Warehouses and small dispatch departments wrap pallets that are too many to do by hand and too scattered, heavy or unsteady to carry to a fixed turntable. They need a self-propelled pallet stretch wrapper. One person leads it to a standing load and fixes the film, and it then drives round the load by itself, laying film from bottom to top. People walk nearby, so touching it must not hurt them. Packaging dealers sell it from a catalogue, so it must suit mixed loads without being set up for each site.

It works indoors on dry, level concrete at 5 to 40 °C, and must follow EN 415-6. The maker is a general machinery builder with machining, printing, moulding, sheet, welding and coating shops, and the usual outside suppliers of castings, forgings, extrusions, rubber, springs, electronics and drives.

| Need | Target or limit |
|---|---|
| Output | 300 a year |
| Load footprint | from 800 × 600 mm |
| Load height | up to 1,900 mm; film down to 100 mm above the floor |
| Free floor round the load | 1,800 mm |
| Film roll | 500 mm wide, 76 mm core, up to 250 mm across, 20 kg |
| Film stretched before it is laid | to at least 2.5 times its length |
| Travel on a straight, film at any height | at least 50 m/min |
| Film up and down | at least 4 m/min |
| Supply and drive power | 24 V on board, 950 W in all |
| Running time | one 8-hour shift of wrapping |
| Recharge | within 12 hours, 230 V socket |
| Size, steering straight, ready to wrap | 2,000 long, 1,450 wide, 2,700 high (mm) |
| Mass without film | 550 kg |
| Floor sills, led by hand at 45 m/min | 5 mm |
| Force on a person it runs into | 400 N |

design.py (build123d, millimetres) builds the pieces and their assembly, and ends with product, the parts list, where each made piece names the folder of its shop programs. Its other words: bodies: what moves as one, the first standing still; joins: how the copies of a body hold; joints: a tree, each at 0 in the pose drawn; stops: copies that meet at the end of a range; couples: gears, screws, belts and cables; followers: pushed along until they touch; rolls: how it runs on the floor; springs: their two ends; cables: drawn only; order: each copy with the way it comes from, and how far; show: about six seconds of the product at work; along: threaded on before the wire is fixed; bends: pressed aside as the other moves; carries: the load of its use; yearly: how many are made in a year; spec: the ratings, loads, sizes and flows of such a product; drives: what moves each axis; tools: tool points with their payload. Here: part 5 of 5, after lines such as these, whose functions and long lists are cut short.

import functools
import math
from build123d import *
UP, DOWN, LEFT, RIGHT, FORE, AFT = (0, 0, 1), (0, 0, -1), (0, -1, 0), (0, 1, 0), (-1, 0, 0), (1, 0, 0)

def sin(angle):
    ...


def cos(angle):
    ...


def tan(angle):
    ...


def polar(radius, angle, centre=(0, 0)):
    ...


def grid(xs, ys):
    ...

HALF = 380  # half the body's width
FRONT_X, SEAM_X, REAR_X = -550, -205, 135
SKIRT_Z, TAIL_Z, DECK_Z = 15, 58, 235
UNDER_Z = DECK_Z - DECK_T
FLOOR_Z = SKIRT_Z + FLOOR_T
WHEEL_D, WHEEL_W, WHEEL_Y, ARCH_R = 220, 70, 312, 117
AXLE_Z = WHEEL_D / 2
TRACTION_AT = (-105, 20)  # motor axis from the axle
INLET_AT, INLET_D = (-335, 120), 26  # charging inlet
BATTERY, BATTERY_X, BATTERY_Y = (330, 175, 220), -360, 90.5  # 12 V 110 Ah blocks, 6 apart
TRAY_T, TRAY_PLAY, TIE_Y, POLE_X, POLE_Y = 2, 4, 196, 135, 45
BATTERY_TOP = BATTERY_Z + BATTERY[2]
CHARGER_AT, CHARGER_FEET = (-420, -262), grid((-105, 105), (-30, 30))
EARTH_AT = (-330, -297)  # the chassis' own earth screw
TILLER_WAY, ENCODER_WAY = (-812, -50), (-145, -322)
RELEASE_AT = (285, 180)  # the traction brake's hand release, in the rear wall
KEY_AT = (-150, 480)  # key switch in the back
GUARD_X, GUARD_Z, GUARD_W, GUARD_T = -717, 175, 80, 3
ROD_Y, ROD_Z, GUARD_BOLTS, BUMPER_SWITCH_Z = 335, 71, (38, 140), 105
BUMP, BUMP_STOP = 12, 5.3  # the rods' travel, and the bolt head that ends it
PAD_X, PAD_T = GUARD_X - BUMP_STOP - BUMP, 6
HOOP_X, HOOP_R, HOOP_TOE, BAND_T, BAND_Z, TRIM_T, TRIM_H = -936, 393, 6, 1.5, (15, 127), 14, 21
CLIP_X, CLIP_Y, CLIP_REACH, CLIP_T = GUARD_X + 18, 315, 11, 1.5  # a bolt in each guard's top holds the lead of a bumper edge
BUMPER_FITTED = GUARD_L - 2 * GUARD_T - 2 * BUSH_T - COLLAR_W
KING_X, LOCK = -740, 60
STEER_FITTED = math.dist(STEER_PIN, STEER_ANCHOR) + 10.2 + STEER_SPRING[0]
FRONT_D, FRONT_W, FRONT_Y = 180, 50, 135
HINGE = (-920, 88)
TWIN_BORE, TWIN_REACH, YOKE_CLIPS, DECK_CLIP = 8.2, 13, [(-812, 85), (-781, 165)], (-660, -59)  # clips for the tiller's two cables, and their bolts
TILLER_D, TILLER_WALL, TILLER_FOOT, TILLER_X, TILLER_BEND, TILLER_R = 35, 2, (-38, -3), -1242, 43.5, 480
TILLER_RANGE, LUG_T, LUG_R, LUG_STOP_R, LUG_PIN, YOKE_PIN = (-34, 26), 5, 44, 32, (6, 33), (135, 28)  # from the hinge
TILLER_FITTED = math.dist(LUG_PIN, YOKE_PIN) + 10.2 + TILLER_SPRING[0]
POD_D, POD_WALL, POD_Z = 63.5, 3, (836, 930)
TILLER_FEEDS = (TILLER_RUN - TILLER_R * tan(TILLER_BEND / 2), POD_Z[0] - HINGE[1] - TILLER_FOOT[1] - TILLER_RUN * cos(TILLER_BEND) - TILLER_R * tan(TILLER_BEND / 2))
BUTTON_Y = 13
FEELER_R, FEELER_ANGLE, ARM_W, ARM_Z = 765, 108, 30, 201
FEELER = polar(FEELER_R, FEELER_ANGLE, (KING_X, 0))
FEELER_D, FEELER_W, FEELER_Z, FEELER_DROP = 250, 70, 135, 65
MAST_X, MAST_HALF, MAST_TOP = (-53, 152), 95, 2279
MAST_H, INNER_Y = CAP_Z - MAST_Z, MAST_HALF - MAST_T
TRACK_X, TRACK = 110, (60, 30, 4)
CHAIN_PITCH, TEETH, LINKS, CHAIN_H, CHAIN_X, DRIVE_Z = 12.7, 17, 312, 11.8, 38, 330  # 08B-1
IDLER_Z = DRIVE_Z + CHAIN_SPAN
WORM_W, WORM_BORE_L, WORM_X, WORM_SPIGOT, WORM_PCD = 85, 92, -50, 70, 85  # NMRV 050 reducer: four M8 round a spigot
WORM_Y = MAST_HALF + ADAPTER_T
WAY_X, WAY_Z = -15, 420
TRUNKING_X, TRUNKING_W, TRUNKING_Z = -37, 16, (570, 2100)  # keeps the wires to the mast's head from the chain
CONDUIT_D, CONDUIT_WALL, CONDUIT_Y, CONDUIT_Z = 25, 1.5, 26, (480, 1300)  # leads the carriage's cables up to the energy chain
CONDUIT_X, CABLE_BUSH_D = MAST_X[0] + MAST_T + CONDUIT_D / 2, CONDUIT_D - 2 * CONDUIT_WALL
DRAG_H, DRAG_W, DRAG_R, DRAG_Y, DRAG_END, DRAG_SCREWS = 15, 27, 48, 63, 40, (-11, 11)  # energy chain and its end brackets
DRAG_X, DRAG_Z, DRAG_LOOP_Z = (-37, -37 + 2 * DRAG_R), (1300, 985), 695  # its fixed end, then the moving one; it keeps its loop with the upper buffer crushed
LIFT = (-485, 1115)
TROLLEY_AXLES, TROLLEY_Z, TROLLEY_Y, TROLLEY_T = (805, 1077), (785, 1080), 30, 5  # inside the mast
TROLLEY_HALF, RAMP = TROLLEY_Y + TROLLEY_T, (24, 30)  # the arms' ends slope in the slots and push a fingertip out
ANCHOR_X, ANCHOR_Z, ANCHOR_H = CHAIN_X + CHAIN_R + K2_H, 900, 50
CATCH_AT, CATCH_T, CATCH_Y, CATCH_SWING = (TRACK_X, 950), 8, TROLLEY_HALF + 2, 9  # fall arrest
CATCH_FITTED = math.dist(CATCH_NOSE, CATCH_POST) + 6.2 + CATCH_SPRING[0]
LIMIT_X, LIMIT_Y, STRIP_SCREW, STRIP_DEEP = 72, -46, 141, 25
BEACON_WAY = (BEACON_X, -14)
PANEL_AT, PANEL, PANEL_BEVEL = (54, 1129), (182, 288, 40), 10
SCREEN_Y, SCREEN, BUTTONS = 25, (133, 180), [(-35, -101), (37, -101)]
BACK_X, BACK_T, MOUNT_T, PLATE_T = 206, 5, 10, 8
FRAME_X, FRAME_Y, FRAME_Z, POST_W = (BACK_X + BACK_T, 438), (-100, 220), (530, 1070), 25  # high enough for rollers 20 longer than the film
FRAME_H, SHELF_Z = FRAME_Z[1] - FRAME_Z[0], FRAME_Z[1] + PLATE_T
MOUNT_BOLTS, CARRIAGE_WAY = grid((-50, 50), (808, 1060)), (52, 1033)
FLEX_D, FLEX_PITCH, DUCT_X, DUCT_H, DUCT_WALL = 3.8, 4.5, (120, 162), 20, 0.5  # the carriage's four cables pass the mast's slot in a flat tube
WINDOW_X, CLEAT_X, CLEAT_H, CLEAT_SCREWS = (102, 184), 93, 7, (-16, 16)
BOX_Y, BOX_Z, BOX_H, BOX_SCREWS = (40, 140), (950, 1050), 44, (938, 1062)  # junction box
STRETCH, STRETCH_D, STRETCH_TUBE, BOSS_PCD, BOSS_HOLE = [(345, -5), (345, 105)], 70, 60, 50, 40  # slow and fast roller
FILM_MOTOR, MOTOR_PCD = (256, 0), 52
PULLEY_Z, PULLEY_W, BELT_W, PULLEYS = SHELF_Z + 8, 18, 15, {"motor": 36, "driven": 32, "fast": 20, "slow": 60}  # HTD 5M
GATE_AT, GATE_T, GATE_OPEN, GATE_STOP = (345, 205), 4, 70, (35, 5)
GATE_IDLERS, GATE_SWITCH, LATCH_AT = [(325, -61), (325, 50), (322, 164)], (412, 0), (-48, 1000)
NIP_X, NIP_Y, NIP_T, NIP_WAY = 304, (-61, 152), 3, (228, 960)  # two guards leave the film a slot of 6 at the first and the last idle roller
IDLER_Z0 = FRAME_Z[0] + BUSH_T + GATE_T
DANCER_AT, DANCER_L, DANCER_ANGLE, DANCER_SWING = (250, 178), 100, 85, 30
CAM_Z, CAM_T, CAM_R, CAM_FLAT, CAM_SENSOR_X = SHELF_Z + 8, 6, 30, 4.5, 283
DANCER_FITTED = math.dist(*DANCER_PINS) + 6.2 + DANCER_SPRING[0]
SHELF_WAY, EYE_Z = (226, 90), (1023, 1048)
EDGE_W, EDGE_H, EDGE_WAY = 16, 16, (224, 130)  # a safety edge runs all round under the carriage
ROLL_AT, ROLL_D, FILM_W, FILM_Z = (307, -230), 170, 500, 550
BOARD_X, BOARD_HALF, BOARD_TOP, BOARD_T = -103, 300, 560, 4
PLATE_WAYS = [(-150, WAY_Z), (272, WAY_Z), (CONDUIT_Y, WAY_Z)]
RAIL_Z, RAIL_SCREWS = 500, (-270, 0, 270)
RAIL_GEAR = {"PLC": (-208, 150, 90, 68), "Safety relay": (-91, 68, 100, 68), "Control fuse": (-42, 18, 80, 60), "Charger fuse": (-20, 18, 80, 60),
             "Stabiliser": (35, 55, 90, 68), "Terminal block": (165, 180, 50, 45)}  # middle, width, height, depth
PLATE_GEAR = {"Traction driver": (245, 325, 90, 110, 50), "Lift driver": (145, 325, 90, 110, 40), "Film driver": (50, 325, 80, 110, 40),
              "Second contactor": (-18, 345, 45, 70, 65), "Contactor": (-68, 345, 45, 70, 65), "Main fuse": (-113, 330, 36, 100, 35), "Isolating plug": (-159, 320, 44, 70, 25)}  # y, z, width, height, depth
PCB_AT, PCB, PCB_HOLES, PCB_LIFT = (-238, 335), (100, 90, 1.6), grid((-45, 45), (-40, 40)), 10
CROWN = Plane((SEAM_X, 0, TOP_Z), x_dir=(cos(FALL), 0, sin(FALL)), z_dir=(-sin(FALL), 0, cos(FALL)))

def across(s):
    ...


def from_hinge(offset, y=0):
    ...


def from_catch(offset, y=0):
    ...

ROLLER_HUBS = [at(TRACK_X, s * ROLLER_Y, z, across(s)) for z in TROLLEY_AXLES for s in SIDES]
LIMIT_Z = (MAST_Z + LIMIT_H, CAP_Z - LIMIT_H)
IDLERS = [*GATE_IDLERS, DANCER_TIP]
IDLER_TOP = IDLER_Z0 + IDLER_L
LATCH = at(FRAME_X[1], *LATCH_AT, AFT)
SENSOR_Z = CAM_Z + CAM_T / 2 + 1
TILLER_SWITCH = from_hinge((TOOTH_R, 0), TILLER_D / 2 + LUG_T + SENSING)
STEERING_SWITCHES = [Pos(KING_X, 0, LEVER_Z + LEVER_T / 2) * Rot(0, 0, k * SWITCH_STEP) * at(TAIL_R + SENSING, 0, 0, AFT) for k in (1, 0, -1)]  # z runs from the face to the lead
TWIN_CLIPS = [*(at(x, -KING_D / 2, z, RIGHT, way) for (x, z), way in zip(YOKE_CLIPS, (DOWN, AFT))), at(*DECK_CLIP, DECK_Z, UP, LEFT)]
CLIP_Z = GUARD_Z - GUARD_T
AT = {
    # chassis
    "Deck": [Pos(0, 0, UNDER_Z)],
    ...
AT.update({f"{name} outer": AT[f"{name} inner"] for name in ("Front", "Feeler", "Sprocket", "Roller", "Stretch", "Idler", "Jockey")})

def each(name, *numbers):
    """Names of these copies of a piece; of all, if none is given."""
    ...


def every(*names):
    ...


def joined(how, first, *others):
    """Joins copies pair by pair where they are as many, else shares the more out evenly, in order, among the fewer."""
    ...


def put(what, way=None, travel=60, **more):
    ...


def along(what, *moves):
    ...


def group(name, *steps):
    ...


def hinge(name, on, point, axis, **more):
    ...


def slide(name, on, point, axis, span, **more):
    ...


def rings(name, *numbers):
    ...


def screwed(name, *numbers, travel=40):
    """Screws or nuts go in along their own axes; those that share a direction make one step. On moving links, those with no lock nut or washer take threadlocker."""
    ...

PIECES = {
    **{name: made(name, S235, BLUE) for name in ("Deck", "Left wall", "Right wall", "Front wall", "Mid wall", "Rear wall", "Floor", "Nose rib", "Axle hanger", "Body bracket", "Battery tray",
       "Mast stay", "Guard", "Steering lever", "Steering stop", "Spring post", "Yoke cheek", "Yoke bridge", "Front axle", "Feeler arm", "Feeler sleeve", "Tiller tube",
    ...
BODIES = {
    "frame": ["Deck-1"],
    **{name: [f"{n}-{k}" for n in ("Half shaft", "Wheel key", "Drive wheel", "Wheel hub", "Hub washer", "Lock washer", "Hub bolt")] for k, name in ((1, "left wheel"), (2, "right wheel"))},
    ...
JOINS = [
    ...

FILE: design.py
    *joined("glue", "Stretch tube", "Stretch sleeve"), *joined("glue", "Battery tray", "Battery liner"), *joined("glue", "Left mast", "Trunking"), *joined("glue", "Bottom plate", "Safety edge"), *joined("glue", "Touchscreen", "Display"),
    *joined("clamp", "Transaxle", "Saddle cap", "Axle hanger"), *joined("clamp", "Bumper band", "Edge trim"),
    *joined("clamp", "Hood", "Hood grip"), *joined("clamp", "DIN rail", *RAIL_GEAR),  # held by their own spring clips
    *joined("press", "Touchscreen", "Screen clip"),  # the clips hook into slots and are tightened by their screws
    *joined("press", "Beacon base", "Beacon dome"),  # a bayonet
    ["Brake washer-1", "Bottom plate-1", "rests"], ["Film core-1", "Core plug-1", "rests"], ["Core plug-2", "Film core-1", "rests"],
    *joined("press", "Steering head", "King cup"), *joined("press", "Kingpin", "King cone-1"),
    *joined("press", "Front wheel", "Front outer"), *joined("press", "Feeler rim", "Feeler outer"), *joined("press", "Idler sprocket", "Sprocket outer"), *joined("press", "Guide roller", "Roller outer"),
    *joined("press", "Bearing boss", "Stretch outer"), *joined("press", "Stretch shaft-1", *each("Stretch inner", 1, 3)), *joined("press", "Stretch shaft-2", *each("Stretch inner", 2, 4)),
    *joined("press", "Idler tube", "Idler outer"), *joined("press", "Idler rod", "Idler inner"), *joined("press", "Idler axle", "Sprocket inner"),
    *joined("press", "Low eccentric", *each("Jockey inner", 1, 2)), *joined("press", "High eccentric", *each("Jockey inner", 3, 4)),
    *joined("press", "Guard-1", *each("Bush", 1, 2)), *joined("press", "Guard-2", *each("Bush", 3, 4)), *joined("press", "Gate", *each("Bush", 5, 6)),
    *joined("press", "Bottom plate", "Bush-7", "Gate stop"), *joined("press", "Top plate", "Bush-8", "Cam stop"), *joined("press", "Tiller link", "Tiller pin"),
    *joined("press", "Lid clip", "Clip nut"), *joined("press", "Control plate", "Standoff"),
    *joined("press", "Left mast", *each("Mast nut", 1, 2)), *joined("press", "Right mast", *each("Mast nut", 3, 4, 5)), *joined("press", "Slot cover", *each("Sheet nut", 1, 2)), *joined("press", "Housing", "Sheet nut-3"),
    # rubber parts that are pushed in or on; the grommets' rear lips are left out
    *joined("press", "Deck", *each("Grommet", 1, 2, 3, 4, 10)), *joined("press", "Left mast", "Grommet-5"), *joined("press", "Right mast", "Grommet-6"),
    *joined("press", "Conduit", *each("Cable bush", 1, 2)), *joined("press", "Mount plate", "Cable bush-3"),
    *joined("press", "Control plate", *each("Grommet", 7, 8, 9)), *joined("press", "Tiller tube", "Tube bung"), *joined("press", "Feeler post", "Post cap"), *joined("press", "Mast cap", "Hole plug"),
    *([host, eyelet, "press"] for host, eyelet in zip(every("Guard", "Mast cap", "Top plate", "Bottom plate", "Nip guard-2"), each("Eyelet"))),
]

JOINTS = [
    *(hinge(name, "frame", (0, s * WHEEL_Y, AXLE_Z), LEFT) for s, name in ((-1, "left wheel"), (1, "right wheel"))),
    slide("bumper", "frame", (GUARD_X, 0, ROD_Z), AFT, (0, BUMP)),
    hinge("steering", "frame", (KING_X, 0, DECK_Z), UP, range=[-LOCK, LOCK], holds_by="load"),
    *(hinge(name, "steering", (KING_X, s * FRONT_Y, FRONT_D / 2), LEFT) for s, name in ((-1, "left front wheel"), (1, "right front wheel"))),
    slide("feeler height", "steering", (*FEELER, ARM_Z), UP, (-FEELER_DROP, 0), holds_by=["Clamp knob-1", "Feeler post-1"]),
    hinge("feeler wheel", "feeler height", (*FEELER, FEELER_Z), UP),
    hinge("tiller", "steering", from_hinge((0, 0)), LEFT, range=list(TILLER_RANGE), holds_by="hand"),
    hinge("tiller link", "steering", from_hinge((0, 0)), LEFT, range=[0, TILLER_RANGE[1]]),
    hinge("lift drive", "frame", (CHAIN_X, 0, DRIVE_Z), LEFT),
    hinge("top sprocket", "frame", (CHAIN_X, 0, IDLER_Z), LEFT),
    slide("lift", "frame", (TRACK_X, 0, ANCHOR_Z), UP, LIFT),
    hinge("catch", "lift", from_catch((0, 0)), LEFT, range=[0, CATCH_SWING], holds_by="load"),
    *(hinge(f"guide roller {k}", "lift", hub.position, LEFT) for k, hub in enumerate(ROLLER_HUBS, 1)),
    hinge("film roll", "lift", (*ROLL_AT, FILM_Z), UP, lifts_off=True),
    hinge("film drive", "lift", (*FILM_MOTOR, PULLEY_Z), UP),
    *(hinge(name, "lift", (*c, PULLEY_Z), UP) for name, c in zip(("slow roller", "fast roller"), STRETCH)),
    hinge("gate", "lift", (*GATE_AT, FRAME_Z[0]), UP, range=[0, GATE_OPEN], after={"latch": -90}),
    hinge("latch", "gate", LATCH.position, AFT, range=[-90, 0]),  # its stops lie inside the bought latch
    hinge("dancer", "lift", (*DANCER_AT, FRAME_Z[1]), UP, range=[-DANCER_SWING, 0]),
    *(hinge(f"idle roller {k}", on, (*p, IDLER_Z0), UP) for k, (on, p) in enumerate(zip(("gate", "gate", "gate", "dancer"), IDLERS), 1)),
    *(hinge(f"jockey {k}", "lift", place.position, UP) for k, place in enumerate(AT["Jockey inner"], 1)),
]

STOPS_AT = [
    ("bumper", 0, "Collar-1", "Bush-1"), ("bumper", BUMP, "Bumper pad-1", "Stop bolt-1"),
    ("steering", -LOCK, "Feeler arm-1", "Steering stop-1"), ("steering", LOCK, "Feeler arm-1", "Steering stop-2"),
    *(("feeler height", end, "Feeler post-1", "Clamp knob-1") for end in (-FEELER_DROP, 0)),
    *(("tiller", end, "Tiller lug-1", "Cross bolt-1") for end in TILLER_RANGE),
    *(("tiller link", end, "Tiller link-1", "Cross bolt-1") for end in (0, TILLER_RANGE[1])),
    *(("catch", end, "Chain anchor-1", "Trolley arm-1") for end in (0, CATCH_SWING)),
    ("lift", LIFT[0], "Trolley axle-1", "Buffer-1"), ("lift", LIFT[1], "Trolley axle-2", "Buffer-2"),
    *(("gate", end, "Gate-1", "Gate stop-1") for end in (0, GATE_OPEN)),
    *(("dancer", end, "Dancer arm-2", "Cam stop-1") for end in (-DANCER_SWING, 0)),
]


def spring_ends(copy, first, second, fitted):
    name, _, k = copy.rpartition("-")
    place = AT[name][int(k) - 1]
    return {"copy": copy, "from": [first, list(place.position)], "to": [second, list((place * Pos(0, 0, fitted)).position)]}


def idle_roller(k):
    return group(f"idle roller {k}", put(f"Idler tube-{k}"), put(rings("Idler", 2 * k - 1), DOWN), put(f"Idler rod-{k}", UP, 540), put(rings("Idler", 2 * k), UP))


def stretch_roller(k):
    return group(f"stretch roller {k}", put(f"Stretch shaft-{k}"), put(f"Stretch disc-{2 * k - 1}", DOWN), put(f"Stretch disc-{2 * k}", UP, 80), put(f"Stretch tube-{k}", DOWN, 560),
                 put(f"Stretch sleeve-{k}", DOWN, 560), put(f"Roller key-{k}", RIGHT, 20))


def bumper_side(k, s):
    return [group(f"guard {k}", put(f"Guard-{k}"), along(f"Bush-{2 * k - 1}", (20, 0, 0), (0, -80 * s, 0)), along(f"Bush-{2 * k}", (-20, 0, 0), (0, -80 * s, 0)),
                  put(f"Bumper switch-{k}", FORE), along(f"Switch nut-{k}", (40, 0, 0), (0, -80 * s, 0)), along(f"Eyelet-{k}", (-20, 0, 0), (0, -80 * s, 0)),
                  put(f"Lead clip-{k}", across(-s)), *screwed("Lead bolt", k), along(f"Lead nut-{k}", (0, 0, -16), (0, -80 * s, 0))),
            put(f"@guard {k}", FORE, 60), *(along(bolt, (-20, 0, 0), (0, -80 * s, 0)) for bolt in each("Guard bolt", 2 * k - 1, 2 * k)),
            *screwed("Stop bolt", k), along(f"Stop nut-{k}", (20, 0, 0), (0, -80 * s, 0)), put(f"Collar-{k}", across(-s), 80), put(f"Bumper spring-{k}", across(-s), 80),
            group(f"bumper rod {k}", put(f"Bumper pad-{k}"), put(f"Bumper rod-{k}", AFT)), put(f"@bumper rod {k}", FORE, 220), *screwed("Collar screw", k)]


def by_slot(copy, *moves):
    """Goes into the mast by its rear slot, while the cover is off."""
    return along(copy, *moves, (240, 0, 0))


ORDER = [
    # chassis
    put("Floor"), put("Battery tray", UP), put("Front wall", FORE), put("Mid wall", AFT), put("Left wall", LEFT), put("Right wall", RIGHT), put("Rear wall", AFT), put("Deck", UP),
    put("Axle hanger", DOWN, 220), put("Nose rib", FORE, 200), put(["Steering stop", "Buffer lug", "Spring post", "Steering lug"], UP), put("Body bracket", UP), *screwed("Grommet", 1, 2, 3, 4, 10),
    *screwed("Lifting eye"), *screwed("Eye nut"), *screwed("Steering buffer", travel=180),
    # traction
    put(["Transaxle", "Half shaft"], DOWN, 220), put("Saddle cap", DOWN, 80), *screwed("Saddle bolt", travel=80), *screwed("Release handle"),
    *(step for k, s in ((1, -1), (2, 1)) for step in (along(f"Wheel key-{k}", (0, 0, -10 * s), (0, 90 * s, 0)), put([f"Drive wheel-{k}", f"Wheel hub-{k}"], across(s), 90))),
    *screwed("Hub washer", 1, 2), *screwed("Lock washer", 1, 2), *screwed("Hub bolt", 1, 2),
    # steering
    group("steering head", put("Steering head"), put(["King cup-1", "King cone-1"], DOWN), put(["King cup-2", "King cone-2"], UP), *screwed("Grease nipple")),
    put("@steering head", UP, 120), *screwed("Head screw", travel=100),
    group("yoke", put("Front axle"), put("Yoke cheek-1", LEFT, 140), put("Yoke cheek-2", RIGHT, 140), put("Kingpin", UP, 100), put("Yoke bridge", UP),
          put("Feeler arm", (cos(FEELER_ANGLE), sin(FEELER_ANGLE), 0)), put("Feeler sleeve", UP)),
    group("tiller", put("Tiller tube"), put("Tiller lug-1", LEFT), put("Tiller lug-2", RIGHT), put("Pod floor", UP), put("Pod", UP),
          put("Tiller loop-1", LEFT), put("Tiller loop-2", RIGHT), put("Pod cap", UP), *screwed("Pod screw"), *screwed("Tiller button"), *screwed("Tube bung", travel=14),
          put("Tiller link", AFT, 100), put("Tiller boss", LEFT), put("Hinge washer-1", LEFT), put("Hinge washer-2", RIGHT), put("Tiller spring", AFT), put("Tiller pin", LEFT)),
    put("@yoke", DOWN, 350), put("Steering lever", UP), put("King nut", UP), *screwed("Spring nut"), put("Steering spring", UP), *screwed("Spring bolt", travel=80),
    *(step for k in (1, 2) for step in (put(f"Twin clip-{k}", FORE, 220), *screwed("Twin bolt", k), along(f"Twin nut-{k}", (0, 14, 0), (-220, 0, 0)))),
    put("Twin clip-3", UP), *screwed("Twin bolt", 3), *screwed("Twin nut", 3),
    put("@tiller", FORE, 200), *screwed("Hinge bolt", travel=100), *screwed("Hinge nut"),
    *screwed("Cross bolt", 2, travel=100), *screwed("Cross bolt", 1, travel=100), *screwed("Cross nut", travel=20),  # the spring is hooked on slack, before the stop bolt goes in
    put("Tiller switch", RIGHT), *screwed("Switch nut", 7), *(put(copy, Plane(face).z_dir) for copy, face in zip(each("Steering switch"), STEERING_SWITCHES)), *screwed("Switch nut", 8, 9, 10),
    *(put(copy, UP, 160) for copy in each("Counterweight")), *screwed("Weight bolt", travel=160),
    *(step for k, s in ((1, -1), (2, 1)) for step in (group(f"front wheel {k}", put(f"Front wheel-{k}"), put(rings("Front", 2 * k - 1), across(-s)), put(f"Front spacer-{k}", across(s)), put(rings("Front", 2 * k), across(s))),
                                                      put(f"@front wheel {k}", across(s), 70))),
    *screwed("End washer", 1, 2), *screwed("End screw", 1, 2),
    group("feeler", put(["Feeler rim", "Feeler tyre"]), put(rings("Feeler", 1), DOWN), put("Feeler spacer", UP), put(rings("Feeler", 2), UP), put("Feeler post", UP, 80), *screwed("End washer", 3), *screwed("End screw", 3)),
    put("@feeler", DOWN, 260), *screwed("Clamp knob"), put("Post cap", UP),
    # bumper
    *bumper_side(1, -1), *bumper_side(2, 1),
    put("Bumper band", DOWN, 140), *screwed("Pad screw", travel=20), put("Edge trim-1", DOWN, 30), put("Edge trim-2", UP, 22),
    # mast, welded on a mandrel that spaces the tracks, gauged for the sliders' shims, and built up lying flat
    group("left mast", put("Left mast"), put("Track-1", UP, 2050), put("Rack-1", UP, 2050), put("Cap lug-1", UP), put("Panel bracket", LEFT), *screwed("Mast nut", 1, 2)),
    group("right mast", put("Right mast"), put("Track-2", UP, 2050), put(["Rack-2", "Conduit"], UP, 2050), put("Cap lug-2", UP), *screwed("Mast nut", 3, 4, 5)),
    group("slot cover", put("Slot cover"), *screwed("Sheet nut", 1, 2)),
    group("catch", put("Chain anchor"), put("Catch cheek-1", LEFT), put("Catch cheek-2", RIGHT), put("Chain lug", FORE), *screwed("Anchor screw")),
    group("trolley", put("Trolley arm-1"), put("Catch tube", RIGHT), put("Trolley arm-2", RIGHT), put("Trolley axle", RIGHT, 150), put("Mount plate", AFT), put("Cable duct", RIGHT), *screwed("Cable bush", 3),
          put("Catch sleeve", RIGHT, 90), put("@catch", FORE, 80), *screwed("Catch bolt", travel=120), *screwed("Catch nut"), *screwed("Pin nut", 3), put("Catch spring", LEFT), *screwed("Catch post"), *screwed("Pin nut", 4, travel=20),
          put("Drag end-2", RIGHT), *screwed("Drag screw", 3, 4, travel=20), put("Cable cleat", RIGHT), *screwed("Cleat screw"),
          *(step for k in (1, 2, 3, 4) for step in (group(f"guide roller {k}", put(f"Guide roller-{k}"), put(rings("Roller", k), across(-(-1) ** k))), put(f"@guide roller {k}", across((-1) ** k)))),
          *screwed("Slider shim"), *screwed("Slider"), *screwed("Slider screw")),
    group("lift shaft", put("Lift shaft"), put(["Sprocket key", "Worm key"], DOWN, 20)),
    group("lift drive", put(["Lift gearmotor", "Worm output"]), put("Worm adapter", LEFT), *screwed("Worm bolt"), put("@lift shaft", LEFT, 120), *screwed("Hub washer", 3), *screwed("Lock washer", 3), *screwed("Hub bolt", 3),
          put("Drive sprocket", LEFT, 160), *screwed("Sprocket screw")),
    group("top sprocket", put("Idler sprocket"), put(rings("Sprocket", 1), LEFT)),
    group("chain idler", put("Idler axle"), put("@top sprocket", LEFT, 90), put("Idler spacer", LEFT, 70), *screwed("Jack screw", travel=110)),
    group("mast head", put("Mast cap"), put(["Limit bracket-2", "Weld nut"], DOWN), put("Hole plug", UP), *screwed("Eyelet", 3), put("Beacon base", UP), *screwed("Beacon screw", travel=80), put("Beacon dome", UP), *screwed("Buffer", 2),
          put("Limit switch-2", FORE), put("Switch nut-4", FORE), put("@chain idler", DOWN, 100), *screwed("Jack nut")),
    # the attachment links carry a tail of chain each way; the rest is laid round the sprockets and joined to the tails through the open slot, 76 wide
    group("mast", put("Mast foot"), put("Limit bracket-1", UP), put("@left mast", LEFT, 100), put("@right mast", RIGHT, 100), along("Trunking", (0, 30, 0), (0, 0, 1720)), by_slot("Buffer-1", (0, 0, 15)),
          along("Limit switch-1", (-40, 0, 0), (0, 200, 0)), along("Switch nut-3", (-25, 0, 0), (0, 200, 0)), *screwed("Grommet", 5, 6),
          *(by_slot(f"Cable bush-{k}", (0, 0, 15 * s), (0, -CONDUIT_Y, 0)) for k, s in ((1, -1), (2, 1))), by_slot("Drag end-1", (40, 0, 0), (0, -68, 0)), *screwed("Drag screw", 1, 2),
          put(["Flange housing", "Flange insert"], LEFT), *screwed("Flange screw"), put("@lift drive", RIGHT, 240), *screwed("Adapter bolt", travel=120), *screwed("Insert screw"),
          put("@trolley", UP, 1550), put("@mast head", UP, 120), *screwed("Cap screw"), put("Chain", in_place="threaded"),
          along("@slot cover", (30, 0, 0), (0, 0, 2050)), *screwed("Strip foot screw"), *screwed("Strip top screw"), put("Lip strip-1", LEFT), put("Lip strip-2", RIGHT), *screwed("Lip screw")),
    put("@mast", UP), *screwed("Foot bolt"),
    # electrics and rear housing
    group("controls", put("Control plate"), put("Standoff", AFT), *screwed("Grommet", 7, 8, 9), put("DIN rail", FORE), *screwed("Rail screw")),
    put("@controls", UP, 340), *screwed("Plate screw"), put(list(RAIL_GEAR), FORE), put(list(PLATE_GEAR), FORE), *screwed("Gear screw", travel=90), put("Interface board", FORE), *screwed("Board screw"),
    group("panel", put("Panel housing"), put(["Start button", "Stop button"], LEFT), put(each("Button nut", 1, 2), RIGHT), put(["Touchscreen", "Display"], LEFT), along(each("Screen clip", 1, 2), (-5, 0, 0), (0, 60, 0)), along(each("Screen clip", 3, 4), (5, 0, 0), (0, 60, 0))),
    put("@panel", LEFT), *screwed("Panel screw"),
    group("housing", put("Housing"), put(["Left back", "Right back"], DOWN, 400), *screwed("Sheet nut", 3), put("Key switch", AFT), put("Button nut-3", FORE)),
    along("@housing", (0, 0, 351), (-450, 0, 0), (0, -900, 0)), *screwed("Housing screw"), put("Mast stay", UP), *screwed("Stay screw"), *screwed("Stay top screw"),
    # film carriage, built on a bench
    *(idle_roller(k) for k in (1, 2, 3, 4)), stretch_roller(1), stretch_roller(2),
    *(group(f"boss {k}", put(f"Bearing boss-{k}"), put(rings("Stretch", k), UP if k < 3 else DOWN)) for k in (1, 2, 3, 4)),
    group("gate", put("Gate"), put(["Gate spine", "Gate guard"], FORE, 140), put("Bush-5", DOWN), put("Bush-6", UP), put("Hinge post", UP, 560), put(["Latch barrel", "Latch wing"], AFT), put("Latch nut", FORE, 40),
          *(put(f"@idle roller {k}", FORE) for k in (1, 2, 3)), *screwed("Idler screw", *range(1, 7))),
    *(group(f"jockey {k}", put(f"{name} eccentric"), put(rings("Jockey", 2 * k - 1), UP), put(rings("Jockey", 2 * k), UP)) for k, name in ((1, "Low"), (2, "High"))),
    *(group(f"lid clip {k}", put(f"Lid clip-{k}"), *screwed("Clip nut", k)) for k in (1, 2, 3, 4)),
    group("dancer", put("Dancer shaft"), put("Dancer arm-1", DOWN), put("Dancer arm-2", UP), put("@idle roller 4", RIGHT), *screwed("Idler screw", 7, 8)),
    group("top plate", put("Top plate"), put("Sensor lug", UP), put("Bush-8", DOWN), put("Cam stop", UP), *screwed("Eyelet", 4), put("Gate switch", DOWN), put("Switch nut-5", UP),
          put("Dancer sensor", FORE, 30), put("Switch nut-6", AFT), put(["Film gearmotor", "Film output"], DOWN), *screwed("Motor screw")),
    group("carriage", put("Bottom plate"), put(["Frame post", "Eye post"], UP), put("Back plate", FORE), put(["Nip guard", "Spindle"], UP), put(["Bush-7", "Eyelet-5"], UP), along("Eyelet-6", (0, 15, 0), (240, 0, 0)), put("Junction box", AFT), *screwed("Box screw"),
          put("Photocell", RIGHT), *screwed("Eye screw"), put("@boss 1", DOWN), put("@boss 2", DOWN), *screwed("Boss screw", 1, 2, 3, 4, 5, 6), put("Brake washer", UP, 560),
          put("@stretch roller 1", UP, 560), put("@stretch roller 2", UP, 560), put("@dancer", UP, 560), put("@top plate", UP, 300),
          *(put(f"@lid clip {k}", UP) for k in (1, 2, 3, 4)), *screwed("Post screw", 1, 2, 3), *screwed("Clip screw"), put("@boss 3", UP), put("@boss 4", UP), *screwed("Boss screw", 7, 8, 9, 10, 11, 12),
          put(["Slow pulley", "Driven pulley", "Motor pulley"], UP), put("Fast pulley", UP), *screwed("Pulley screw"), put("Pulley clip", FORE, 30), put(["Motor belt", "Stretch belt"], in_place="wound"),
          put("@jockey 1", UP), put("@jockey 2", UP), put(["Low jockey screw", "High jockey screw"], UP),
          put("Dancer cam", UP), put("Cam washer-1", UP), *screwed("Cam screw"), *screwed("Pin nut", 1, 2), put("Dancer spring", UP), put(["Cam pin", "Anchor pin"], UP)),
    # the carriage is bolted on through the gate's opening
    put("@carriage", AFT), *screwed("Mount bolt", travel=260), along("@gate", (0, 2, 0), (160, 0, 0)), *screwed("Post screw", 4, 5), put("Gate stop", DOWN), put("Safety edge", DOWN),
    *(along(copy, (-20, 0, 0), (0, -150, 0)) for copy in ("Latch tongue", "Cam washer-2", "Latch screw")), put("Lid", UP), *screwed("Lid screw"),
    # batteries, covers, film
    along("Charger", (0, 0, 30), (50, 0, 0), (0, -200, 0)), *screwed("Charger screw", travel=20), put("Earth lug", UP), *screwed("Earth screw"), put("Tie rod", UP, 260), put("Battery liner", UP, 260),
    *(along(battery, (0, 0, 215), (-40, 0, 0), (0, 0, 300)) for battery in each("Battery")), put("Battery clamp", UP), *screwed("Tie nut"),
    group("left cover", put("Left cover"), put("Inlet", LEFT), *screwed("Inlet screw"), *screwed("Inlet nut")), put("@left cover", LEFT), put("Right cover", RIGHT), *screwed("Cover screw"),
    group("hood", put("Hood"), put("Hood grip", CROWN.z_dir)), put("@hood", UP, 420), *screwed("Hood screw"),
    group("film roll", put(["Film", "Film core"]), put("Core plug-1", DOWN), put("Core plug-2", UP)), put("@film roll", UP, 560),
]


def cable(d, colour, *way, body="frame"):
    """A cable through these corners, each rounded to 3.3 diameters. A name in the way says which body carries the points after it; a pair is a point with its direction."""
    points, through = [], []
    for item in way:
        if isinstance(item, str):
            body = item
        else:
            points.append((body, Vector(item[0]), Vector(item[1]).normalized()) if len(item) == 2 else (body, Vector(item), None))
    for k, (on, here, heading) in enumerate(points):
        legs = [(b - a).normalized() for a, b in ((points[k - 1][1], here), (here, points[(k + 1) % len(points)][1]))]
        if heading or k in (0, len(points) - 1):
            spots = [(here, heading or legs[k == 0])]
        else:
            back = 3.3 * d * tan(legs[0].get_angle(legs[1]) / 2)
            spots = [(here - legs[0] * back, legs[0]), (here + legs[1] * back, legs[1])]
        through += [[on, [round(c, 2) for c in p], [round(c, 4) for c in v]] for p, v in spots]
    return {"d": d, "finish": f"{colour} rubber", "through": through}


def front(name, y, z):
    """A terminal on the front of a unit of the control plate."""
    return BOARD_X - {**RAIL_GEAR, **PLATE_GEAR}[name][-1], y, z


def bridge(a, b, x):
    """From one terminal to another, standing forward to x."""
    return a, (x, *a[1:]), (x, *b[1:]), b


def into_mast(slot, x, y):
    """From a corner at x before the control plate, through its left way and the mast's, to a corner at y; slot is the place in the bundle."""
    way_y, mast_x, z = PLATE_WAYS[0][0] + slot[0], WAY_X - slot[0], WAY_Z + slot[1]
    return (x, way_y, z), (mast_x, way_y, z), (mast_x, y, z)


def in_trunking(offset):
    return [(TRUNKING_X + offset, TRUNKING_W / 2 - INNER_Y, z) for z in (TRUNKING_Z[0] - 20, TRUNKING_Z[1] + 20)]


def on_tiller(run, angle=0):
    """A point of the tiller tube's centre line, with its direction toward the foot: so far up the lower straight, then so far round the bend."""
    x, z = polar(TILLER_R, 180 + TILLER_BEND - angle, polar(TILLER_R, TILLER_BEND, polar(run, 90 + TILLER_BEND, TILLER_FOOT)))
    return from_hinge((x, z)), (sin(TILLER_BEND - angle), 0, -cos(TILLER_BEND - angle))


def to_relay(side, k, x, y):
    """The k-th cable from one side: it rises at x, y, outside the batteries' way, and crosses close before the rail's gear to the safety relay."""
    z, end = RAIL_Z + 32 - 5 * k, RAIL_GEAR["Safety relay"][0] + 20 * side
    return (x, y, z), *([(LOOM_X, y, z)] if x != LOOM_X else []), (LOOM_X, end, z), front("Safety relay", end, z)


def round_well(k, y, end):
    """The k-th of five cables that lie side by side on the deck, round the battery well's left side."""
    return (-543 - 5 * k, y, DECK_RUN), (-543 - 5 * k, LANES[k], DECK_RUN), (end, LANES[k], DECK_RUN)

def round_kingpin(s):
    """One of the tiller's two cables: clipped along the left cheek and up beside the kingpin. Its slack lies above the tyres, and is too short to reach them; the deck's clip keeps it so."""
    low, high, deck = ((clip * Pos(TWIN_REACH, 0, TWIN_BORE / 2 + CLIP_T + 0.1)).position + (0, 2 * s, 0) for clip in TWIN_CLIPS)
    x, y, z = TILLER_WAY[0] + 2 * s, TILLER_WAY[1] + 2 * s, 198 + 2 * s
    return ((low.X - 20, low.Y, low.Z), (high.X, low.Y, low.Z), (high + (0, 0, 10), UP), "frame", ((high.X - 6, y, z), LEFT), ((x + 22, y - 18, z), FORE), ((x, y, UNDER_Z), UP),
            (x, y, 256), (-775, deck.Y, 256), *((deck.X + run, deck.Y, deck.Z) for run in (-20, 20)), (deck.X + 50, deck.Y, DECK_RUN), *round_well(3 if s > 0 else 4, deck.Y, LOOM_X))


def to_carriage(k, colour, *source):
    """The k-th of four cables: up the conduit to the energy chain, and from its moving end under the cleat and through the duct to the junction box."""
    u, v = grid((-3, 3), (-3, 3))[k]
    x, y, top = CONDUIT_X - v, CONDUIT_Y + u, DRAG_Z[0] + DRAG_END / 2
    start = source[-1][0]
    cleat_y, arm_y, arm_z, chain_y = TROLLEY_HALF + FLEX_D / 2, TROLLEY_HALF - TROLLEY_T / 2, CARRIAGE_WAY[1] + FLEX_PITCH * (k - 1.5), DRAG_Y + FLEX_PITCH * (k - 1.5)
    way = CARRIAGE_WAY[0] + v, CARRIAGE_WAY[1] + u
    return [cable(FLEX_D, colour, *source, (start, y, WAY_Z + v), (x, y, WAY_Z + v), (x, y, top + 23 - u), (x, DRAG_Y + 3 - u, top + 23 - u), (x, DRAG_Y + 3 - u, top)),
            cable(FLEX_D, colour, (DRAG_X[1], chain_y, DRAG_Z[1] + DRAG_END / 2), (DRAG_X[1], chain_y, arm_z), (CLEAT_X - 10, cleat_y, arm_z), (WINDOW_X[0] + 2, cleat_y, arm_z),
                  (DUCT_X[0] - 4, arm_y, arm_z), (DUCT_X[1] + 7, arm_y, arm_z), (WINDOW_X[1] + 2, *way), (FRAME_X[0], *way), body="lift")]


def on_motor(x, centre, radius):
    """How far from its axis a lead at x meets a motor's case."""
    return math.sqrt(radius ** 2 - (x - centre) ** 2)


POLE_Z, POLE_SIDE, POLE_XS = BATTERY_TOP + 16, BATTERY_Y + POLE_Y, (BATTERY_X - POLE_X, BATTERY_X + POLE_X)
PLC_LOW, PLC_TOP, BLOCK_LOW, DRIVER_TOP, PCB_X = RAIL_Z - 45, RAIL_Z + 45, RAIL_Z - 25, 380, BOARD_X - PCB_LIFT + BOARD_T - PCB[2] - 9.5
PCB_PLUGS = {"PLC": (-256, 368), "Beacon": (-208, 302), "Tiller": (-266, 302)}
SHELF_RUN, BUTTON_Z, GATE_TAIL, MOTOR_Y = SHELF_Z + 4.5, PANEL_AT[1] + BUTTONS[0][1], IDLER_TOP + GATE_T + 36.7, WORM_Y + WORM_W / 2
SWITCH_X, LIMIT_TAIL, BUTTON_TAIL = PAD_X + BUMP + 36, TRACK_X - 46.5, POD_Z[1] - 23
POWER_X, LOOM_X, DECK_RUN, LANES = BOARD_X - 75, BOARD_X - 82, DECK_Z + 2, [-243 - 5 * k for k in range(5)]  # fixed leads keep behind and below the batteries' way out
CONTACTOR_LOW, RELAY_LOW = PLATE_GEAR["Contactor"][1] - PLATE_GEAR["Contactor"][3] / 2, RAIL_Z - RAIL_GEAR["Safety relay"][2] / 2

# Supply rails
#   24 V battery: two 12 V 110 Ah blocks in series, isolating plug, 80 A main fuse; 10 mm2 leads. Pulling the plug leaves nothing live but the battery's own leads.
#   230 V, only while charging: inlet to charger, which is fused; the chassis has its own earth wire. Its 15 A come back in 2.5 mm2 through the 20 A charger fuse to the main fuse.
#   24 V drives, 76 A: two contactors in series, then the fused terminal block; pairs of 6, 4 and 2.5 mm2 to the traction, lift and film drivers, which precharge themselves.
#   24 V control, 5 A, 4 A used: main fuse, a short 6 mm2 tap, 7.5 A control fuse, key switch, stabiliser; 1 mm2 on to PLC, safety relay, touchscreen, interface board and sensors.
# Drivers and inputs
#   Traction motor 400 W, 21 A, 60 A peak: traction driver, 25 A, 70 A peak; its encoder has a cable of its own to the same driver.
#   Lift motor 350 W, 18 A: lift driver, 20 A, 50 A peak; its encoder has a cable of its own. Film motor 200 W, 11 A: film driver, 12 A, by two cores in the energy chain.
#   Traction brake and lift brake, 0.85 A each: fed from the control rail by the safety relay alone, which opens both leads of each coil. No driver is wired to them, so a motor that
#     generates cannot hold one off. They close 50 ms after a trip (relay 20, brake 30 with its varistor); the carriage then stops in 5 mm, of its edge's 8 mm of give.
#   Stop button, bumper switches, both bumper edges, the carriage's safety edge, gate switch, freewheel switch and the charger's inhibit: safety relay. Each of its two channels drops
#     one contactor, reads its mirror contact, and opens one lead of each brake. Nothing runs while the T-handle holds the traction brake off.
#   Tiller switch: safety relay. A wrap runs only with the tiller upright, and the tiller buttons work only with it lowered.
#   Safety encoder, three steering switches and lower lift limit: safety relay, each by its own cable. It trips on a broken sine or cosine, or on a speed over the table's;
#     a lost steering signal gives the lower speed. The lift limit only ends the carriage's way down, through the PLC. The PLC has 0.25 s to slow to the next row. Led by hand the limit is 45 m/min, and in reverse 18.
#       steering, degrees   axle, m/min   travel of the bumper's nose in a stop, mm, with yaw inertia and the rear wheels unloading, at a floor friction of 0.6 / 0.5 / 0.4
#       to 6                    60        234 / 258 / 294
#       to 26                   48        226 / 249 / 284
#       to 46                   32        201 / 222 / 253
#       to 60                   18        146 / 157 / 179
#   Release: while an edge or the bumper is pressed, Start's second contact, looped on from the PLC's terminals to the relay, closes the contactors and lifts that drive's brake as long as it is held,
#     and only to creep the carriage up or the machine back. With no power, the T-handle in the rear wall frees the traction brake.
#   Start button, upper lift limit and touchscreen: PLC, which reads the relay's inputs over their link: junction box, screened cable in the energy chain, terminal block, PLC.
#   Beacon, sounder and tiller buttons: interface board, and from there the PLC.
CABLES = [
    # battery link, plus and minus to the plug; plug to fuse, through both contactors, both poles to the terminal block
    cable(7, "black", *((POLE_XS[0], s * POLE_SIDE, z) for s, z in ((-1, POLE_Z), (-1, POLE_Z + 30), (1, POLE_Z + 30), (1, POLE_Z)))),
    cable(7, "red", (POLE_XS[1], POLE_SIDE, POLE_Z), (POLE_XS[1], POLE_SIDE, 298), (-200, -149, 298), front("Isolating plug", -149, 298)),
    cable(7, "black", (POLE_XS[1], -POLE_SIDE, POLE_Z), (POLE_XS[1], -POLE_SIDE, 320), (-185, -169, 320), front("Isolating plug", -169, 320)),
    cable(7, "red", *bridge(front("Isolating plug", -150, 342), front("Main fuse", -103, 342), -170)),
    cable(7, "red", (-125, -120, 280), (-125, -120, 256), (-150, -78, 256), (-150, -78, CONTACTOR_LOW)),
    cable(7, "red", (-150, -58, CONTACTOR_LOW), (-150, -58, 284), (-150, -10, 284), (-150, -10, CONTACTOR_LOW)),
    cable(7, "red", (-160, -8, DRIVER_TOP), (-160, -8, 406), (-160, 100, 406), (-124, 100, 456), (-124, 100, BLOCK_LOW)),
    cable(7, "black", *bridge(front("Isolating plug", -171, 342), front("Terminal block", 125, RAIL_Z), POWER_X)),
    # mains inlet to charger, three cores with earth; the charger's plus, minus and inhibit
    cable(7, "black", (INLET_AT[0], 26 - HALF, INLET_AT[1]), (INLET_AT[0], -282, INLET_AT[1]), (INLET_AT[0], -282, FLOOR_Z + 68)),
    cable(3, "yellow", (INLET_AT[0] + 7, 26 - HALF, INLET_AT[1]), (INLET_AT[0] + 7, -310, INLET_AT[1]), (-255, EARTH_AT[1], INLET_AT[1]), (-255, EARTH_AT[1], 255), (-285, EARTH_AT[1] - 12, 255),
          (-300, EARTH_AT[1], DECK_Z + 2.6), (EARTH_AT[0] + 18, EARTH_AT[1], DECK_Z + 2.6)),
    *(cable(4, colour, (CHARGER_AT[0] + 95, y, low), (x, y, low), (x, y, z), (POWER_X, y, z), (POWER_X, end, z), front(unit, end, z))
      for colour, x, y, low, z, end, unit in (("red", -250, -288, 50, 485, -20, "Charger fuse"), ("black", -253, -282, 58, 492, 85, "Terminal block"))),
    cable(4, "grey", (CHARGER_AT[0] + 95, -279, 70), (-260, -279, 70), *to_relay(-1, 3, -260, -279)),
    # main fuse to charger fuse and control fuse; on through the key switch to the stabiliser
    *(cable(5, "red", (x, y, DRIVER_TOP), (x, y, z), (x, RAIL_GEAR[unit][0], z), (x, RAIL_GEAR[unit][0], RAIL_Z - 40)) for x, y, z, unit in ((-125, -104, 404, "Charger fuse"), (-132, -110, 410, "Control fuse"))),
    *(cable(3, "red", (-124, y, low), (-124, y, z), (-80, KEY_AT[0] + side, z), (60, KEY_AT[0] + side, z), (60, KEY_AT[0] + side, KEY_AT[1]), (REAR_X - 30, KEY_AT[0] + side, KEY_AT[1]))
      for y, low, z, side in ((RAIL_GEAR["Control fuse"][0], RAIL_Z + 40, 596, -4), (45, PLC_TOP, 602, 4))),
    # terminal block to the three drivers
    *(cable(d, colour, (-118, y + side, BLOCK_LOW), (-118, y + side, DRIVER_TOP)) for d, y in ((5, 222), (4.5, 120), (4, 82)) for colour, side in (("red", -3), ("black", 3))),
    # contactor coils and mirror contacts, control rail, link from PLC to relay, terminal block to PLC
    cable(4, "grey", (-115, -72, RELAY_LOW), (-115, -72, DRIVER_TOP)),
    cable(4, "grey", (-115, -62, RELAY_LOW), (-115, -62, 420), (-115, -30, 420), (-115, -30, DRIVER_TOP)),
    cable(6, "grey", (-131, 20, PLC_TOP), (-131, 20, 578), (-131, -158, 578), (-131, -158, PLC_TOP)),
    cable(6, "grey", (-117, 35, PLC_TOP), (-117, 35, 572), (-117, -70, 572), (-117, -70, PLC_TOP + 5)),
    cable(4, "grey", (-148, -143, PLC_TOP), (-148, -143, 568), (-148, -113, 568), (-148, -113, PLC_TOP + 5)),
    cable(6, "grey", (-141, 110, RAIL_Z + 11), (-141, 110, 580), (-141, -193, 580), (-141, -193, PLC_TOP)),
    # set-points and pulses between the PLC and the drivers in turn; PLC to the interface board
    cable(5, "grey", (-149, -138, PLC_LOW), (-149, -138, 436), (-149, 60, 436), (-135, 65, 400), (-135, 65, DRIVER_TOP)),
    cable(5, "grey", *bridge(front("Film driver", 75, 285), front("Lift driver", 115, 285), -165)),
    cable(5, "grey", *bridge(front("Lift driver", 175, 285), front("Traction driver", 215, 285), -175)),
    cable(6, "grey", (-145, PCB_PLUGS["PLC"][0], PLC_LOW), (-145, *PCB_PLUGS["PLC"]), (PCB_X, *PCB_PLUGS["PLC"])),
    # traction motor and its encoder, to the driver; brake, freewheel switch and safety encoder, to the safety relay; the brake's Bowden cable
    *(cable(5, colour, (-130 + k, 290, 330), (-130 + k, 327, 330), (-150 + k, 327, 270), (-150 + k, 327, 196), (-140 + k, 180, 196), (-140 + k, 180, AXLE_Z + TRACTION_AT[1] + on_motor(k - 140, TRACTION_AT[0], 50)))
      for colour, k in (("red", -3), ("black", 3))),
    cable(5, "grey", (-118, 290, 295), (-118, 316, 295), (-138, 316, 255), (-138, 316, 145), (-125, 295, 145), (-125, 265, 145)),
    cable(4, "yellow", (-134, 265, 120), (-134, 321.5, 120), (-134, 321.5, 248), (-150, 321.5, 290), *to_relay(1, 2, -150, 321.5)),
    cable(4, "yellow", (TRACTION_AT[0] - 10, 237, 78), (-139, 237, 78), (-139, 321.5, 78), (-139, 321.5, 246), (-155, 321.5, 288), *to_relay(1, 3, -155, 321.5)),
    cable(4, "yellow", *((x, y, AXLE_Z + TRACTION_AT[1]) for x, y in ((TRACTION_AT[0], -81), (TRACTION_AT[0], -140), (ENCODER_WAY[0], -200), ENCODER_WAY)), *to_relay(-1, 0, *ENCODER_WAY)),
    cable(5, "black", (REAR_X - 32, *RELEASE_AT), (TRACTION_AT[0], *RELEASE_AT), (TRACTION_AT[0], RELEASE_AT[0], 62), (TRACTION_AT[0], 253, 62)),
    # lift motor; its encoder; its brake
    *(cable(4.5, colour, (-131 - k, 172 + k, DRIVER_TOP), (-131 - k, 172 + k, 413), (-131 - k, 268 + k, 413), (k - 12, 268 + k, 413), (k - 12, 268 + k, 490), (k - 12, MOTOR_Y + on_motor(k, 0, 45), 490)) for colour, k in (("red", 0), ("black", 6))),
    cable(4, "grey", (-130, 155, DRIVER_TOP), (-130, 155, 428), (-130, 266, 428), (-70, 266, 428), (-12, 266, 552), (-12, MOTOR_Y + 45, 552)),
    cable(4, "yellow", (-12, MOTOR_Y + 42, 573), (-12, 277, 573), (-76, 277, 426), (LOOM_X, 277, 426), *to_relay(1, 4, LOOM_X, 277)),
    # to the carriage, all for constant flexing: the film motor's two cores of 2.5 mm2, safety edge with gate switch, and the screened sensor cable
    *to_carriage(0, "red", (-130, CONDUIT_Y - 3, DRIVER_TOP)), *to_carriage(2, "black", (-130, CONDUIT_Y + 3, DRIVER_TOP)),
    *to_carriage(1, "yellow", (-140, -65, RELAY_LOW), (-140, -65, WAY_Z + 3)), *to_carriage(3, "grey", (-126, 82, BLOCK_LOW), (-126, 82, WAY_Z + 3)),
    cable(DRAG_H, "black", (DRAG_X[0], DRAG_Y, DRAG_Z[0] - DRAG_END / 2), ((DRAG_X[0], DRAG_Y, DRAG_LOOP_Z), DOWN), ((DRAG_X[0] + DRAG_R, DRAG_Y, DRAG_LOOP_Z - DRAG_R), AFT), ((DRAG_X[1], DRAG_Y, DRAG_LOOP_Z), UP),
          "lift", (DRAG_X[1], DRAG_Y, DRAG_Z[1] - DRAG_END / 2)),
    # on the carriage: safety edge, film motor, gate switch, dancer sensor
    cable(3.5, "yellow", (*EDGE_WAY, FRAME_Z[0] - PLATE_T), (*EDGE_WAY, BOX_Z[0]), body="lift"),
    *(cable(4, colour, (x, 62, BOX_Z[0]), (x, 62, 920), (x, on_motor(x, FILM_MOTOR[0], 38), 920), body="lift") for colour, x in (("red", 240), ("black", 246))),
    cable(3.5, "grey", (223.5, 226, EYE_Z[0] - 6), (223.5, 226, 995), (241.5, 226, 975), (241.5, 196, 965), *((NIP_WAY[0], y, NIP_WAY[1]) for y in (176, BOX_Y[1])), body="lift"),
    cable(3.5, "yellow", (GATE_SWITCH[0], 5, GATE_TAIL), (GATE_SWITCH[0], 16, GATE_TAIL), (GATE_SWITCH[0], 40, SHELF_RUN), (275, 40, SHELF_RUN), (226, 88, SHELF_RUN + 8), (226, 88, BOX_Z[1]), body="lift"),
    cable(3.5, "grey", (CAM_SENSOR_X + 35, DANCER_AT[1], SENSOR_Z), (348, DANCER_AT[1], SENSOR_Z), (348, 139, SHELF_RUN), (300, 139, SHELF_RUN), (265, 118, SHELF_RUN), (226, 92, SHELF_RUN + 8), (226, 92, BOX_Z[1]), body="lift"),
    # up the mast: touchscreen, start, stop, beacon, upper and lower limit
    cable(6, "grey", (-137, -150, PLC_LOW), *into_mast((0, 1), -137, -63), (-15, -63, 1075), (20, -63, 1100), (20, -109, 1100)),
    cable(4, "grey", (-122, -158, PLC_LOW), *into_mast((-8, 6), -122, -76), (-7, -76, 990), (19, -76, BUTTON_Z), (19, -105, BUTTON_Z)),
    cable(5, "yellow", (-130, -85, RELAY_LOW), (-130, -85, 416), *into_mast((9, -4), -130, -52), (-24, -52, 980), (48, -60, BUTTON_Z), (48, -113, BUTTON_Z), (81, -113, BUTTON_Z)),
    cable(4, "grey", (PCB_X, *PCB_PLUGS["Beacon"]), (-165, *PCB_PLUGS["Beacon"]), (-165, PCB_PLUGS["Beacon"][0], 426), *into_mast((8, 6), -165, -72), (-23, -72, 480),
          *in_trunking(-3), (-15, -40, 2235), (*BEACON_WAY, 2250), (*BEACON_WAY, MAST_TOP + 8)),
    cable(4, "grey", (-122, -150, PLC_LOW), *into_mast((0, 10), -122, -78), (-15, -78, 470), *in_trunking(3), (LIMIT_TAIL, LIMIT_Y, 2150), (LIMIT_TAIL, LIMIT_Y, LIMIT_Z[1] - 5)),
    cable(4, "yellow", (-142, -110, RELAY_LOW), (-142, -110, 415), *into_mast((-8, -5), -142, LIMIT_Y), (LIMIT_TAIL, LIMIT_Y, 415), (LIMIT_TAIL, LIMIT_Y, LIMIT_Z[0] + 5)),
    # bumper switches; the upper bumper edge's lead on the left, the lower one's on the right
    *(cable(4, "yellow", (SWITCH_X, s * ROD_Y, BUMPER_SWITCH_Z - 2), (-266, s * ROD_Y, BUMPER_SWITCH_Z - 2), (-266, s * 296, 150), *to_relay(s, k, -266, s * 296)) for s, k in ((-1, 1), (1, 0))),
    *(cable(3.5, "yellow", (-770, s * 370.7, low), (-770, s * 280, low), "frame", *((CLIP_X + CLIP_REACH, s * v, CLIP_Z - 3.6) for v in (280, 345)), (-585, s * ROD_Y, BUMPER_SWITCH_Z + 2), (-272, s * ROD_Y, BUMPER_SWITCH_Z + 2),
            (-270, s * 288, 150), *to_relay(s, k, -270, s * 288), body="bumper") for s, low, k in ((-1, BAND_Z[1] - 7, 2), (1, BAND_Z[0] + 7, 1))),
    # steering switches and tiller switch
    *(cable(4, "yellow", tuple(tail), tuple(bend), (bend.X, bend.Y, DECK_RUN), *round_well(k, bend.Y, LOOM_X), *to_relay(-1, 7 - k, LOOM_X, LANES[k]))
      for k, (tail, bend) in enumerate([(face * Pos(0, 0, run)).position for run in (35, 58)] for face in STEERING_SWITCHES)),
    cable(4, "yellow", *((TILLER_SWITCH[0], y, z) for y, z in ((TILLER_SWITCH[1] + 35, HINGE[1]), (80, HINGE[1]), (80, 54))), (-850, 14, 54), *round_kingpin(1), *to_relay(-1, 4, LOOM_X, LANES[3]), body="steering"),
    # tiller buttons, down the tube, with a slack loop at hinge and kingpin
    cable(4, "grey", *((TILLER_X, y, BUTTON_TAIL - drop) for y, drop in ((-BUTTON_Y - 3, 0), (-BUTTON_Y - 3, 14), (BUTTON_Y - 2, 14), (BUTTON_Y - 2, 0))), body="tiller"),
    cable(4, "grey", (TILLER_X, BUTTON_Y + 3, BUTTON_TAIL), (TILLER_X, BUTTON_Y + 3, 880), (TILLER_X, 0, 850), *(on_tiller(TILLER_FEEDS[0], k * TILLER_BEND / 2) for k in (2, 1, 0)), on_tiller(-4),
          "steering", ((-900, 0, 48), AFT), (-862, 0, 48), *round_kingpin(-1), (-160, *PCB_PLUGS["Tiller"]), (PCB_X, *PCB_PLUGS["Tiller"]), body="tiller"),
]


def wrapping(run, lift, steering, dancer):
    turn = lambda d: round(run * 360 / (math.pi * d))
    return {"move": {"roll": run, "lift": lift, "steering": steering, "dancer": dancer, "feeler wheel": turn(FEELER_D), "film roll": turn(3 * ROLL_D),
                     "film drive": turn(STRETCH_D * PULLEYS["motor"] / PULLEYS["driven"]), **{f"idle roller {k}": -turn(d) for k, d in enumerate((90, 45, 30, 30), 1)}}, "seconds": 1.5, "steady": True}


product = {
    "name": "Self-propelled pallet stretch wrapper",
    "yearly": 300,
    "pieces": PIECES,
    "bodies": BODIES,
    "joins": JOINS,
    "joints": JOINTS,
    "stops": [{"joint": joint, "at": value, "between": [a, b]} for joint, value, a, b in STOPS_AT],
    "couples": [
        {"follows": "top sprocket", "drive": "lift drive", "between": ["Idler sprocket-1", "Drive sprocket-1"], "belt": "Chain-1"},
        {"follows": "lift drive", "drive": "lift", "ratio": 360 / (TEETH * CHAIN_PITCH), "between": ["Drive sprocket-1", "Chain lug-1"], "belt": "Chain-1"},
        {"follows": "fast roller", "drive": "film drive", "between": ["Driven pulley-1", "Motor pulley-1"], "belt": "Motor belt-1"},
        {"follows": "slow roller", "drive": "fast roller", "between": ["Slow pulley-1", "Fast pulley-1"], "belt": "Stretch belt-1"},
    ],
    "followers": [{"joint": "tiller link", "between": ["Tiller pin-1", "Tiller lug-1"], "toward": -1}],
    "bends": [["Steering buffer-1", "Feeler arm-1"]],
    "springs": [*(spring_ends(copy, "bumper", "frame", BUMPER_FITTED) for copy in each("Bumper spring")), spring_ends("Steering spring-1", "frame", "steering", STEER_FITTED),
                spring_ends("Tiller spring-1", "steering", "tiller link", TILLER_FITTED), spring_ends("Dancer spring-1", "lift", "dancer", DANCER_FITTED), spring_ends("Catch spring-1", "lift", "catch", CATCH_FITTED)],
    "rolls": {"along": list(FORE), "wheels": [["left wheel", "Drive wheel-1"], ["right wheel", "Drive wheel-2"], ["left front wheel", "Front wheel-1"], ["right front wheel", "Front wheel-2"]]},
    # Traction: 400 W at 107 rpm, held to 60 m/min; the brake gives 84 N m a wheel, and the floor's grip sets the stop.
    # Lift: 350 W at 22.5 rpm through a reducer rated 65 N m, 4.9 m/min; its driver's current limit holds the pull to 2400 N. Film: 200 W at 300 rpm, 74 m/min at the fast roller, stretched 1:3.
    # One motor and one brake serve both wheels through the differential
    "drives": [*({"joint": name, "by": ["Transaxle-1", f"Half shaft-{k}"], "rated": 15.5, "peak": 45, "speed": 521, "brake": True} for k, name in ((1, "left wheel"), (2, "right wheel"))),
               {"joint": "lift", "by": ["Lift gearmotor-1", "Worm output-1"], "rated": 1880, "peak": 2400, "speed": 81, "brake": True},
               {"joint": "film drive", "by": ["Film gearmotor-1", "Film output-1"], "rated": 5.7, "peak": 14, "speed": 1800, "brake": False}],
    "tools": [{"on": "Spindle-1", "at": [*ROLL_AT, FILM_Z + FILM_W / 2], "payload_kg": 20}],
    "cables": CABLES,
    "order": ORDER,
    "show": [
        {"move": {"roll": 200, "tiller": TILLER_RANGE[1]}, "seconds": 0.8}, {"move": {"lift": LIFT[0] + 10, "tiller": 0}, "seconds": 0.8},
        wrapping(600, 100, 0, -15), wrapping(900, 600, -40, -26), wrapping(1300, LIFT[1] - 10, 0, -15),
        {"move": {"lift": 0, "dancer": 0}, "seconds": 0.8},
    ],
    "carries": [{"on": ["Brake washer-1"], "newtons": 200}],
    "spec": {"grams": 430000, "volts": 24, "watts": 950, "run_hours": 8},
}
